**Background**

Installers and cord makers need a plug for the ends of Cat5e network cable: an unshielded eight-contact RJ45 plug, fitted by hand on site. Wires in the wrong order, or not pushed fully home, cause most of the rework. Cords are also pulled backwards through crowded bundles, where plug latches catch on other cords.

**Goals**

- The installer can check wire order and depth before fixing the plug.
- One stroke of a common eight-way hand crimp tool finishes the plug.
- The latch doesn't hook other cords when the plug is pulled back.
- One finger releases it with 15 N or less, without a tool.
- It lasts 2,500 matings and holds a 50 N pull on the cable.
- Cat5e performance, and 1.5 A per contact.

**Constraints**

- Volume: 5,000,000 a year. Cost packed, ex works: US$0.40 at most.
- Cable: four pairs, jacket 4.83 to 6.35 mm, 24 to 26 AWG stranded, insulation 0.89 to 1.02 mm.
- Jack to IEC 60603-7, opening 11.9 x 6.8 mm. Front body 11.68 x 6.60 mm, +-0.1.
- Contacts: eight at 1.02 mm pitch, edges 6.02 +-0.13 mm below the top face. The jack's springs run in grooves 0.56 mm wide.
- Latch: 6.10 to 6.22 mm wide, with shoulders 5.89 +-0.1 mm behind the stop face and 2.77 mm above the top face. The jack's slot behind the shoulders is 4.06 mm wide. The latch frees when the shoulders are 1.5 mm above the top face. Nothing reaches more than 2.34 mm ahead of the stop face.
- Overall height with latch: 15 mm at most, for stacked ports. Mass: 2 g at most.
- Indoors, dry, -10 to 60 C. Plastics to flame class V0.

## Design

## What the jack leaves open

The jack fixes the front body, the contact positions and the latch shoulders. I am free to choose how the wires reach the contacts, how the jacket is held, and how the latch bends. Four cases size the plug:

- **Release.** The shoulders drop from 2.77 to 1.5 mm, which is 1.27 mm, up to 2,500 times, and up to as far at each insertion too.
- **Cable pull.** 50 N passes from the jacket through the body and latch to the jack.
- **Crimping.** One stroke must connect eight wires and grip the jacket.
- **Wire fit.** Insulation of 1.02 mm has to fit a contact pitch of 1.02 mm.

## Choices that shape the plug

| Question | Chosen | Rejected, and why |
| --- | --- | --- |
| Wire rows | Two staggered rows, 1.1 mm apart | One row: 1.05 mm passages at 1.02 mm pitch run into each other |
| Wire guide | Grooves moulded into the body | A separate loading bar: 5 million more pieces to make and fit |
| Jacket grip | A hinged bar moulded into the floor | A crimped steel shell: 0.25 mm thick round the body, it adds about 1.7 g to a 1.6 g plug and breaks the 2 g limit |
| Snag protection | A latch that arches back down to the body | A free-ended latch hooks cords; a slip-on boot cures that but is another moulding |

The US$0.40 aim decides the second and fourth rows: guide, clamp and latch all belong to one housing. That leaves nine pieces, eight of them contacts.

## Bringing eight wires into two rows

The body is 7.87 mm deep at the rear and 6.60 mm at the front. At 6.60 mm throughout, the jacket would have only 2.8 mm over the open clamp, hardly more than the gap in which it should be gripped. The deeper rear gives 4.1 x 8.6 mm. A 6.35 mm jacket flattened to 4.1 mm is about 7.6 mm wide, so it enters as an oval.

Ahead of the clamp the floor ramps up and presses the fanned wires towards the roof. Eight grooves take one wire each and lead alternate wires up and down. Floor and roof meet midway between the rows, so no ledge catches a wire's end. The passages narrow to 1.05 mm at their blind ends, which stop the wires. Passages in different rows are 1.50 mm apart between centres, which leaves about 0.45 mm of wall there. Staggering also separates neighbouring wires, which should help crosstalk.

## Piercing without stripping

Each contact is a flat T-shaped blade, 0.35 mm thick. The head's lower edge meets the jack's spring, and two points 1.2 mm apart pierce the insulation. The two rows need two heights, 3.3 and 4.4 mm.

As supplied, the blades stand 0.6 mm proud of the front underside, with their points about 0.12 mm short of the passages. The tool drives them up 1.18 mm until the heads seat. The edges are then 6.02 mm below the top face, and the points are 0.5 mm past the wire's centre. Each slot is 0.04 mm narrower than the blade, and a barb on each edge bites 0.15 mm into the slot's end. The same barbs hold the blade before and after crimping.

The spring grooves leave fins only about 0.44 mm thick beside the blades. Midway along the blades these are too far from a full wall to fill, so a relief crosses them. The fins remain at the heads' front corners and ahead of them, where they guide the springs. The price is that no wall stands between the springs over the middle 1.8 mm of the contact edges, and only a low one towards their ends.

## Gripping the jacket in the same stroke

The tool's punch enters a window in the floor and swings the bar up by about 43 degrees. This leaves 2.7 mm under the roof. The bar's heel is forced about 0.2 mm past the window's rear edge and then stands on the floor, so the bar can't swing back.

The hinge is 0.5 mm thick and 1.1 mm long. Its strain is about 0.25 x 0.75 rad / 1.1 = 17%, past polycarbonate's yield at about 6%, so the bend is permanent. That it won't crack isn't shown: bend first samples, and lengthen the hinge if any do. A 50 N pull puts 50 / (7.2 x 0.5) = 14 MPa on it.

## A latch that bends but can't hook

The latch rises from a nose block to a hump and comes down again as a tail. The tail's tip hangs about 0.6 mm above a notch in the rear edge. There is at most 3.7 mm of room under the arch, less than the thinnest cable. The hump is 13.0 mm above the base, within the 15 mm allowed.

The beam is 6.64 mm long from the end of the slot beneath it to the shoulders. Our moulders want 1 mm walls, apart from short thin places beside a full wall. Even if a 1 mm beam bent evenly, it would strain 1.0 x 1.27 / 6.64² = 2.9%. I allow 2.4% for repeated bending.

So the beam stays a full wall and hangs on a flexure 1.6 mm long that tapers from 0.41 to 0.34 mm. If the flexure took all the bend, turning 1.27 / 5.84 = 0.22 rad about its middle, it would strain about 0.19 x 0.22 rad / 1.6 = 2.6%. The arch bends too, and I estimate 2.4% in each, which leaves no margin.

The arch is a 0.6 mm strip with a rib beneath it, set in 0.2 mm from the edges. The rib is deepest under the finger, so that the bend spreads along the arch. Pressed down, the tip slides rearward through the notch, and the beam lands on the top wall just after release. The shoulders are then only about 0.06 mm past the release height, so work this out again when the flexure is lengthened.

## Materials and processes at five million a year

| Piece | Per plug | Material | Process |
| --- | --- | --- | --- |
| Housing | 1 | Clear V0 polycarbonate | Injection moulding: two mould halves, a rear core slide and two side slides |
| Short blade | 4 | Phosphor bronze, nickel plated, gold on the head | Progressive stamping, then reel-to-reel plating |
| Long blade | 4 | The same | The same |

Polycarbonate is clear, so the wires can be checked, and tough enough for the latch. Acrylic is clear but too brittle to bend like this, and ordinary nylon is cloudy.

The mould asks for a cavity that only narrows towards the front, 0.5 degrees of draft in the cavity and passages, and blade slots that open straight down. The tail's flat sole lies where the slides part.

Stamping asks for flat blades from strip of one thickness, with their barbs in the outline. The cost aim also limits the gold to the heads, about 8 of an average 22 mm² of blade surface. At 1.27 microns that is about 1.6 mg a plug.

No finished parts are bought in. The cable, jack and crimp tool belong to others.

## From strip to installed plug

1. Mould the housing and remove the gate.
2. Stamp, coin and plate the blades on their strips.
3. Press four long blades into alternate slots from below, to supply height.
4. Press in the four short blades, level with them.
5. Check presence and height, and pack with the clamp open.
6. On site: insert the wires, check them through the wall, crimp, and test continuity.

## Does it answer the brief?

| Target | Verdict |
| --- | --- |
| Front body | Met as drawn: 11.68 x 6.60 mm; even 0.1 mm over, it enters the 11.9 x 6.8 mm opening |
| Contacts | Pitch and height met as drawn: 1.02 mm and 6.02 mm; gauge after crimping. Grooves met as drawn: 0.56 mm wide at the contact edges. Draft would narrow a groove of 0.56 mm at the underside to 0.54 mm there, so they start at 0.56 + 0.02 = 0.58 mm. This thins the fins to about 0.44 mm, so check that they fill |
| Latch interface | Met as drawn: shoulders 5.89 mm back and 2.77 mm up, nose 1.85 mm ahead. The lever, 3.75 mm wide at its corner radii, enters the jack's 4.06 mm slot. The width is 6.16 mm, midway between the limits, because 6.10 mm is the lower limit itself, with no room for moulding scatter; gauge it on first samples |
| Wire and jacket entry | Met as drawn: 4.1 x 8.6 mm for the jacket, and 1.05 mm passages. These clear the thickest wire by only 0.03 mm, so try that wire on first samples |
| Visible wires | Met: clear housing |
| No snagging | Met: 0.6 mm gap at the tail |
| Height, mass | Met: 13.0 mm, about 1.6 g |
| V0, -10 to 60 C | V0 not shown: a rating holds only down to the wall tested, so choose a clear grade rated at the flexure's 0.34 mm. Polycarbonate softens only near 140 C, but the clamp stays loaded: age crimped samples at 60 C, and flex the latch at -10 C |
| Release at 15 N or less | To be tested: estimate 12 to 13 N |
| 2,500 matings | Not met by estimate: no strain margin, and about 3% in a tight jack against 2.4% allowed. To be tested with the longer flexure and the reshaped rib, along with wear of the gold |
| 50 N pull | To be tested, with the thinnest and thickest cable |
| One-stroke crimp, Cat5e, 1.5 A | To be tested, with 24 and 26 AWG wires |
| US$0.40 | Not costed; served by the single housing, stamped strip and gold on the heads only. Needs quotes before release, with mould cavities and press rates worked out for 5 million a year |

The latch is the main weak spot. A tight jack that presses the shoulders down to 1.5 mm may strain the flexure to about 3%. That is over the 2.4% I allow, so the flexure must be longer; its length has to be worked out against mould filling and the 50 N pull, both of which it makes harder. It hardly eases the arch, which is at 2.4% itself, so its rib must be reshaped to lower that; look for cracks there too when the 2,500 matings are tested. The housing modelled below still has the short flexure and the present rib, and its mould must not be cut until both are changed. Under the 50 N pull the flexure carries 50 / (6.16 x 0.34) = 24 MPa directly. The shoulders sit higher than the flexure, so the pull also bends the root, by an estimated 3% locally. The 2.4% is for repeated bending; a limit for a rare pull has to be worked out before the flexure is settled. The rib that lets the arch fill also makes the latch stiffer.

Thin places are the second risk. The fins, hinge, flexure and the lip under the notch depend on full walls close by, so any change there needs a new filling check.

design.py (build123d, millimetres) builds the pieces and their assembly, and ends with product, the parts list, where each made piece names the folder of its shop programs. Its other words: bodies: what moves as one, the first standing still; joints: a tree, each at 0 in the pose drawn; holds_by: the pair that keeps a setting, or hand, or load; stops: copies that meet at the end of a range; order: each copy with the way it comes from, and how far; show: about six seconds of the product at work; stands: false if it is held, hung or bolted down; part_of: the larger machine; limbs: a latch, tab or flap that bends as part of its piece; yearly: how many are made in a year; spec: the ratings, loads, sizes and flows of such a product; tools: tool points with their payload.

FILE: design.py
"""Cat5e 8P8C (RJ45) crimp plug with an arched latch, as supplied: empty, blades proud, jacket clamp open.
The cable enters at y = 0 and the contacts lie at the front, +y."""
from cmath import rect
from collections import namedtuple
from math import radians, tan

from build123d import *


# Mating face: RJ45 plug to IEC 60603-7. Its datum is the stop face, the step in the top front edge, which meets the jack's stop.
WIDTH, FRONT_H, BEAM_W, LEVER_W = 11.68, 6.6, 6.16, 3.25
SHOULDER_BACK, SHOULDER_UP = 5.89, 2.77  # from the stop face and from the top wall
WAYS, PITCH, GROOVE_W = 8, 1.02, 0.56
CRIMP_H = 6.02  # from the top wall to the contact edges, once crimped

# Body: a deep rear, a shallower front, and a notch in the rear edge through which the latch's tip slides
LENGTH, HEIGHT, EDGE_R, DRAFT = 21.59, 7.87, 0.5, 0.5
STEP_Y, STOP_Y, LEDGE_Z = 8.1, 20.55, 6.6
BELLY_Z, SLOPE = HEIGHT - FRONT_H, tan(radians(DRAFT))
NOTCH_W, NOTCH_L, NOTCH_Z = 4.9, 2.4, 7.2
NOTCH_RAMP = (1.7, 7.45)  # the foot of its ramp; the floor slopes up to it, so that only its lip is thin

# Latch: corners (y, z, radius) of its side outline, from the nose over the hump to the tip, and back underneath
NOSE_Y, NOSE_Z, NOSE_R = 22.4, 9.2, 0.5
SHOULDER_Y, TIP_W, TAPER_Y = STOP_Y - SHOULDER_BACK, 2.8, 5.7  # behind TAPER_Y the tail narrows
SHOULDER_R = 0.25  # where the lever meets the shoulders, within the jack's slot of 4.06
TIP_Z, TIP_R, HEEL_Y = 7.9, 0.25, 0.9  # the tip has a flat sole just above the notch, where the mould's slides part
# The beam hangs on a short flexure, which tapers from the round end of the slot inside the nose
ROOT_Y, SLOT_R, FLEX_Y, FLEX_FRONT_T, FLEX_REAR_T = 21.3, 0.4, 19.7, 0.45, 0.3
LATCH_TOP = [(NOSE_Y, LEDGE_Z, 0), (NOSE_Y, NOSE_Z, 0), (20.0, NOSE_Z, 3), (16.7, 9.8, 1), (15.9, 10.15, 1),
             (SHOULDER_Y, HEIGHT + SHOULDER_UP, 0), (6.8, 13.4, 3), (-0.05, TIP_Z, TIP_R)]
# The beam is deepest at the shoulders. It lands on the top wall, which ends the travel
BEAM_UNDER = [(13.1, 10.1, 1.2), (14.5, 9.4, 1.2), (16.5, 8.75, 1), (FLEX_Y - 0.1, 8.2, 0.3)]
FLEX_UNDER = [(FLEX_Y, NOSE_Z - FLEX_REAR_T, 0.25), (ROOT_Y, NOSE_Z - FLEX_FRONT_T, SLOT_R)]
LATCH_UNDER = [(HEEL_Y, TIP_Z, 0), (6.9, 12.7, 2.4), (11.5, 11.15, 1.2), *BEAM_UNDER, *FLEX_UNDER]
LATCH_FOOT = [(ROOT_Y, HEIGHT, SLOT_R), (STOP_Y - EDGE_R, HEIGHT, 0), (STOP_Y - EDGE_R, LEDGE_Z, 0)]
# The strip is 0.6 thick. A rib under it, set in from its edges, brings it to the least wall of 1.0 in polycarbonate.
# The rib is deepest under the finger, so that the arch bends evenly along its length
RIB_INSET = 0.2
RIB_UNDER = [(HEEL_Y, TIP_Z, 0), (1.8, 8.1, 1), (6.8, 11.9, 3.6), (11.5, 10.6, 3), *BEAM_UNDER, *FLEX_UNDER]

# Jacket clamp: a bar on a thin hinge in a window of the floor. Its heel is forced past the sill and then stands on it.
# Open, it lies flush with the floor and leaves the jacket 4.1 by 8.6
WINDOW_W, SILL_Y, SILL_Z, DECK_Y, DECK_Z, WINDOW_DRAFT = 8.2, 3.2, 2.0, 6.4, 2.3, 6
CLAMP_W, CLAMP_TOP = 7.2, [(3.5, 2.1), (4.9, 2.28), (DECK_Y, DECK_Z)]
HINGE_T, HINGE_L, HINGE_R, HEEL = 0.5, 1.1, 0.2, [(3.75, 0.05), (3.6, 0.2)]

# Cable cavity: its floor and roof as (y, z) close in on the wires, and eight grooves lead them into two rows
MOUTH_W, FLOOR_Z, ROOF_Z, MOUTH_CHAMFER = 8.7, 1.25, 6.65, 0.35
GUIDE_Y, FUNNEL_Y, THROAT_Y, END_Y = 7.5, 10.5, 13.5, 20.7
PASSAGE_D, OVAL = 1.05, 0.02  # at the blind end, where they are tightest, for insulated wires of 0.89 to 1.02
LOW_Z, ROW_STEP = 4.65, 1.1
THROAT_Z = LOW_Z + ROW_STEP / 2  # floor and roof meet between the rows, which leaves no ledge for a wire's end
FLOOR = [(0, FLOOR_Z), (1.5, 1.4), (SILL_Y, SILL_Z), *CLAMP_TOP, (8.0, 2.4), (FUNNEL_Y, 4.45), (THROAT_Y, THROAT_Z)]
ROOF = [(FUNNEL_Y, 6.1), (GUIDE_Y, 6.39), (0.9, 6.45), (MOUTH_CHAMFER, ROOF_Z), (0, ROOF_Z)]  # a full wall under the notch
WAY_X = [(i - (WAYS - 1) / 2) * PITCH for i in range(WAYS)]

# Underside recess as (y, z), which keeps the wall under the guide even
RECESS_W, RECESS_Y = 8.1, 15.7
RECESS = [(9.2, BELLY_Z), (9.3, 1.9), (10.2, 2.1), (11.4, 3.3), (RECESS_Y, 3.3), (RECESS_Y + 0.2, BELLY_Z)]

# Blades: flat T-shaped plates. The head's long edge is the contact, and the shank ends in two points with a round cleft between them
BLADE_T, BLADE_Y, HEAD_L, HEAD_H, HEAD_R, SHANK_W = 0.35, 18.9, 3.4, 0.9, 0.25, 2.1
CLEFT_W, CLEFT_H, CLEFT_R = 0.7, 1.0, 0.3
SHORT_H, POINT_X, POINT_H = 3.3, 0.6, 0.5
COIN, COIN_H = 0.1, 0.4  # the points are coined to a bevel on both faces
BARB, BARB_Y = 0.17, 2.1  # a barb on each edge bites the slot's end, both as supplied and crimped
PROUD, SQUEEZE, BITE = 0.6, 0.04, 0.15  # stand-out as supplied; interference across the faces and at each barb
EDGE_Z, CRIMPED_Z = BELLY_Z - PROUD, HEIGHT - CRIMP_H
STROKE, SEAT_Z = CRIMPED_Z - EDGE_Z, CRIMPED_Z + HEAD_H  # the head seats at the crimp height

# Grooves for the jack's springs: they flare at the front, and their floors (y, z) rise ahead of the heads, out of the springs' way
FLARE, FLARE_L, FIN_DRAFT, GROOVE_Y, GROOVE_Z = 0.08, 0.4, 1, 17.0, 2.15
GROOVE_FLOOR = [(GROOVE_Y, GROOVE_Z), (20.8, GROOVE_Z), (NOSE_Y, 3.0)]
# The fins part the springs at the heads' front corners and ahead of them, and the slots' walls hold both edges of each shank.
# Midway they are too far from a full wall to fill, and a relief (y from the blade's middle, z) crosses them
RELIEF = [(BLADE_Y - GROOVE_Y, BELLY_Z), (0.5, 2.1), (0.45, 5.1)]

# Each row of wires: its height, its ways, and the height of its blades
Row = namedtuple("Row", "z ways height")
LOW, HIGH = Row(LOW_Z, WAY_X[1::2], SHORT_H), Row(LOW_Z + ROW_STEP, WAY_X[0::2], SHORT_H + ROW_STEP)


def rounded(corners):
    """A face from corners (x, y, radius)."""
    with BuildSketch() as outline:
        Polygon(*[c[:2] for c in corners], align=None)
        for x, y, r in corners:
            if r:
                fillet(outline.vertices().sort_by_distance((x, y, 0))[0], r)
    return outline.sketch


def across(y):
    """The plane across the plug at y, facing the mouth."""
    return Plane.XZ.offset(-y)


def body():
    with BuildPart() as p:
        with BuildSketch(Plane.YZ):
            add(rounded([(0, 0, 0), (STEP_Y, 0, 0), (STEP_Y, BELLY_Z, EDGE_R), (LENGTH - (LEDGE_Z - BELLY_Z) * SLOPE, BELLY_Z, 0),
                         (LENGTH, LEDGE_Z, 0), (STOP_Y, LEDGE_Z, 0), (STOP_Y, HEIGHT, 0), (0, HEIGHT, 0)]))
        extrude(amount=WIDTH / 2, both=True)
        # Every edge is rounded but those of the stop step
        front = p.edges().filter_by_position(Axis.Y, STOP_Y - 0.1, LENGTH + 0.1)
        stop = front.filter_by_position(Axis.Z, LEDGE_Z - 0.1, HEIGHT - 0.1)
        cove = p.edges().filter_by(Axis.X).filter_by_position(Axis.Y, STEP_Y - 0.1, STEP_Y + 1).sort_by(Axis.Z)[1:]
        fillet(p.edges() - stop - cove, EDGE_R)
    return p.part


def latch_layer(corners, inset):
    """A side outline across the latch: as wide as the beam up to the shoulders, then as the lever, and narrowing to the tip."""
    half = [(TIP_W / 2, 0, 0), (LEVER_W / 2, TAPER_Y, 0), (LEVER_W / 2, SHOULDER_Y, SHOULDER_R),
            (BEAM_W / 2, SHOULDER_Y, 0), (BEAM_W / 2, NOSE_Y, 0)]
    with BuildPart() as p:
        with BuildSketch(Plane.YZ):
            add(rounded(corners))
        extrude(amount=WIDTH / 2, both=True)
        with BuildSketch():
            add(rounded([(x - inset, y, r) for x, y, r in half] + [(inset - x, y, r) for x, y, r in half[::-1]]))
        extrude(amount=2 * HEIGHT, mode=Mode.INTERSECT)
    return p.part


def latch():
    with BuildPart() as p:
        add(latch_layer([*LATCH_TOP, *LATCH_UNDER, *LATCH_FOOT], 0))
        add(latch_layer([*LATCH_TOP, *RIB_UNDER, *LATCH_FOOT], RIB_INSET))
        fillet(p.faces().sort_by(Axis.Y)[-1].edges().sort_by(Axis.Z)[1:], NOSE_R)
    return p.part


def cable_room():
    """The cavity with its chamfered mouth, and the guide grooves that run on as blind wire passages."""
    with BuildPart() as p:
        with BuildSketch(across(0)), Locations((0, (FLOOR_Z + ROOF_Z) / 2)):
            Rectangle(MOUTH_W, ROOF_Z - FLOOR_Z)
        extrude(amount=-THROAT_Y, taper=DRAFT)
        with BuildSketch(Plane.YZ):
            Polygon(*FLOOR, *ROOF, align=None)
        extrude(amount=MOUTH_W / 2, both=True, mode=Mode.INTERSECT)
        with BuildSketch(across(0)), Locations((0, (FLOOR_Z + ROOF_Z) / 2)):
            Rectangle(MOUTH_W + 2 * MOUTH_CHAMFER, ROOF_Z - FLOOR_Z + 2 * MOUTH_CHAMFER)
        extrude(amount=-2 * MOUTH_CHAMFER, taper=45)
        both_rows = (THROAT_Z, ROW_STEP)
        for row in (LOW, HIGH):
            for x in row.ways:
                for y, z, rise in ((GUIDE_Y, *both_rows), (FUNNEL_Y, *both_rows), (THROAT_Y, row.z, OVAL), (END_Y, row.z, OVAL)):
                    with BuildSketch(across(y)), Locations((x, z)):
                        SlotCenterToCenter(rise, PASSAGE_D + 2 * (END_Y - y) * SLOPE, rotation=90)
                loft(ruled=True)
    return p.part


def groove():
    """The room for one of the jack's springs, open to the belly and the front."""
    with BuildPart() as p:
        # Draft narrows it upwards, to GROOVE_W at the crimped contact edges
        side = GROOVE_W / 2 + (CRIMPED_Z - BELLY_Z + FLARE) * tan(radians(FIN_DRAFT))
        half = [(side, 0), (side, LENGTH - FLARE_L), (side + 2 * FLARE, LENGTH + FLARE_L)]
        with BuildSketch(Plane.XY.offset(BELLY_Z - FLARE)):
            Polygon(*half, *[(-x, y) for x, y in half[::-1]], align=None)
        extrude(amount=FRONT_H / 2, taper=FIN_DRAFT)
        with BuildSketch(Plane.YZ):
            Polygon((GROOVE_Y, 0), *GROOVE_FLOOR, (NOSE_Y, 0), align=None)
        extrude(amount=PITCH / 2, both=True, mode=Mode.INTERSECT)
    return p.part


def make_housing():
    spring_room = groove()
    with BuildPart() as p:
        add(body())
        # Notch
        with BuildSketch(Plane.YZ):
            Polygon((0, NOTCH_Z), NOTCH_RAMP, (NOTCH_L, HEIGHT), (0, HEIGHT), align=None)
        extrude(amount=NOTCH_W / 2, both=True, mode=Mode.SUBTRACT)
        add(latch())
        add(cable_room(), mode=Mode.SUBTRACT)
        # Window and jacket clamp
        with BuildSketch(Plane.XY.offset(DECK_Z)), Locations((0, (SILL_Y + DECK_Y) / 2)):
            Rectangle(WINDOW_W, DECK_Y - SILL_Y)
        extrude(amount=-DECK_Z, taper=-WINDOW_DRAFT, mode=Mode.SUBTRACT)
        under = DECK_Z - HINGE_T
        with BuildSketch(Plane.YZ):
            add(rounded([*[(y, z, 0) for y, z in (*HEEL, *CLAMP_TOP)], (DECK_Y + HINGE_T, under - HINGE_L, 0),
                         (DECK_Y, under, HINGE_R), (DECK_Y - HINGE_L, under, HINGE_R)]))
        extrude(amount=CLAMP_W / 2, both=True)
        # Underside recess
        with BuildSketch(Plane.YZ):
            Polygon(*RECESS, align=None)
        extrude(amount=RECESS_W / 2, both=True, mode=Mode.SUBTRACT)
        # Grooves, which leave the fins between them, and the fins' relief
        add([Pos(x, 0) * spring_room for x in WAY_X], mode=Mode.SUBTRACT)
        with BuildSketch(Plane.YZ), Locations((BLADE_Y, 0)):
            Polygon(*RELIEF, *[(-y, z) for y, z in RELIEF[::-1]], align=None)
        extrude(amount=WAY_X[-1], both=True, mode=Mode.SUBTRACT)
        # Blade slots: tight on the blade's faces, as long as the head up to its seat, and as long as the shank on into the passage
        for row in (LOW, HIGH):
            for length, top in ((HEAD_L + 2 * (BARB - BITE), SEAT_Z), (SHANK_W + 2 * (BARB - BITE), row.z)):
                with BuildSketch(Plane.XY.offset(BELLY_Z)), Locations([(x, BLADE_Y) for x in row.ways]):
                    Rectangle(BLADE_T - SQUEEZE, length)
                extrude(amount=top - BELLY_Z, mode=Mode.SUBTRACT)
    return p.part


def head_outline():
    """Corners (x, y, radius) of a blade's head, round its contact edge on y = 0."""
    return [(-HEAD_L / 2, HEAD_H, 0), (-HEAD_L / 2, 0, HEAD_R), (HEAD_L / 2, 0, HEAD_R), (HEAD_L / 2, HEAD_H, 0)]


def shank_outline(row):
    """The corners on from the head's back, over the barbs, the points and the round cleft between them."""
    side, foot = SHANK_W / 2, row.height - POINT_H
    flank = [(side, foot, 0)] if row is HIGH else []  # a short blade's points rise straight from its barbs
    half = [(side, HEAD_H, 0), (side, BARB_Y, 0.05), (side + BARB, BARB_Y, 0), (side, SHORT_H - POINT_H, 0), *flank,
            (POINT_X, row.height, 0), (CLEFT_W / 2, foot, 0), (CLEFT_W / 2, row.height - CLEFT_H, CLEFT_R)]
    return half + [(-x, y, r) for x, y, r in half[::-1]]


def blade(row):
    with BuildPart() as p:
        with BuildSketch():
            add(rounded(head_outline() + shank_outline(row)))
        extrude(amount=BLADE_T)
        with BuildSketch(Plane.YZ):
            for face, inward in ((0, COIN), (BLADE_T, -COIN)):
                Polygon((row.height - COIN_H, face), (row.height, face), (row.height, face + inward), align=None)
        extrude(amount=SHANK_W / 2, both=True, mode=Mode.SUBTRACT)
    return p.part


def make_short_blade():
    return blade(LOW)


def make_long_blade():
    return blade(HIGH)


def in_slot(x):
    return Location((x - BLADE_T / 2, BLADE_Y, EDGE_Z)) * Plane.YZ.location


if __name__ == "__main__":
    housing, short_blade, long_blade = make_housing(), make_short_blade(), make_long_blade()
    assembly = Compound(children=[
        Location() * housing,  # Housing-1
        *[in_slot(x) * short_blade for x in LOW.ways],  # Short blade
        *[in_slot(x) * long_blade for x in HIGH.ways],  # Long blade
    ])

# A finger on the hump lowers the shoulders to 1.5 above the top wall, and the beam lands just after that.
# The set clamp leaves 2.7 under the roof, and its heel overlaps the sill by 0.2.
# Points are y + iz.
ROOT, HUMP, HINGE = 20.5 + 9j, 7.5 + 12.7j, complex(DECK_Y - HINGE_L / 2, DECK_Z - HINGE_T / 2)
PRESS, FLATTEN, SET = 12.5, 18.5, 43  # degrees
PRESSED_HUMP = ROOT + (HUMP - ROOT) * rect(1, radians(PRESS))
TAIL_POLE = HUMP + (PRESSED_HUMP - HUMP) / (1 - rect(1, radians(-FLATTEN)))


def limb(name, width, y0, y1, z0, z1, pivot, way, angle):
    """A part of the housing that bends about an axis across the plug."""
    return {"name": name, "of": "Housing-1", "box": [[-width / 2 - 0.1, y0, z0], [width / 2 + 0.1, y1, z1]],
            "at": [0, pivot.real, pivot.imag], "axis": [way, 0, 0], "range": [0, angle]}


BLADES = {f"{kind} blade-{n}": x for kind, ways in (("Short", LOW.ways), ("Long", HIGH.ways)) for n, x in enumerate(ways, 1)}
PINS = {f"pin {WAYS - WAY_X.index(x)}": copy for copy, x in BLADES.items()}
product = {
    "name": "Cat5e RJ45 modular plug",
    "yearly": 5000000,
    "part_of": "network cable",
    "stands": False,  # in use the jack holds it
    "pieces": {
        "Housing": {"folder": "housing", "material": "PC V0", "finish": "clear"},
        "Short blade": {"folder": "short_blade", "material": "phosphor bronze", "finish": "gold"},
        "Long blade": {"folder": "long_blade", "material": "phosphor bronze", "finish": "gold"},
    },
    # The crimp tool drives each blade up its tight slot until its head seats, at the crimp height.
    "bodies": {"housing": ["Housing-1"], **{pin: [copy] for pin, copy in PINS.items()}},
    "joints": [{"name": pin, "type": "slide", "on": "housing", "moves": pin, "at": [BLADES[copy], BLADE_Y, SEAT_Z], "axis": [0, 0, 1],
                "range": [0, STROKE], "holds_by": [copy, "Housing-1"]} for pin, copy in PINS.items()],
    "stops": [{"joint": pin, "at": STROKE, "between": [copy, "Housing-1"]} for pin, copy in PINS.items()],
    "limbs": [
        # The tail hangs on the hump and moves only with the latch, its tip sliding through the notch; its axis is that motion's pole
        limb("tail", LEVER_W, 0, HUMP.real, HEIGHT + 0.01, 2 * HEIGHT, TAIL_POLE, -1, FLATTEN),
        # The latch bends along its flexure and its whole arch, not at one hinge
        limb("latch", BEAM_W, HUMP.real, ROOT.real, HEIGHT + 0.01, 2 * HEIGHT, ROOT, 1, PRESS),
        # The clamp does not spring back: the crimp tool bends its hinge once, and the sill then holds it
        limb("clamp", CLAMP_W, SILL_Y + 0.1, HINGE.real, 0, DECK_Z, HINGE, -1, SET)],
    "order": [{"put": ["Housing-1"]},
              *[{"put": [copy for copy in BLADES if kind in copy], "from": [0, 0, -1], "travel": 6} for kind in ("Long", "Short")]],
    "show": [{"move": {"clamp": SET, **{pin: STROKE for pin in PINS}}, "seconds": 2},
             *[{"move": {"latch": PRESS * down, "tail": FLATTEN * down}, "seconds": 1} for down in (1, 0, 1, 0)]],
    "spec": {"size": [WIDTH, NOSE_Y, 13], "grams": 1.6, "mates": [["Housing-1", "RJ45 plug"]],
             "swap": {"pull": [0, -1, 0], "grip": "Housing-1", "release": "latch", "tools": False},
             "amps": {"Short blade-1": 1.5, "Long blade-1": 1.5}},
}
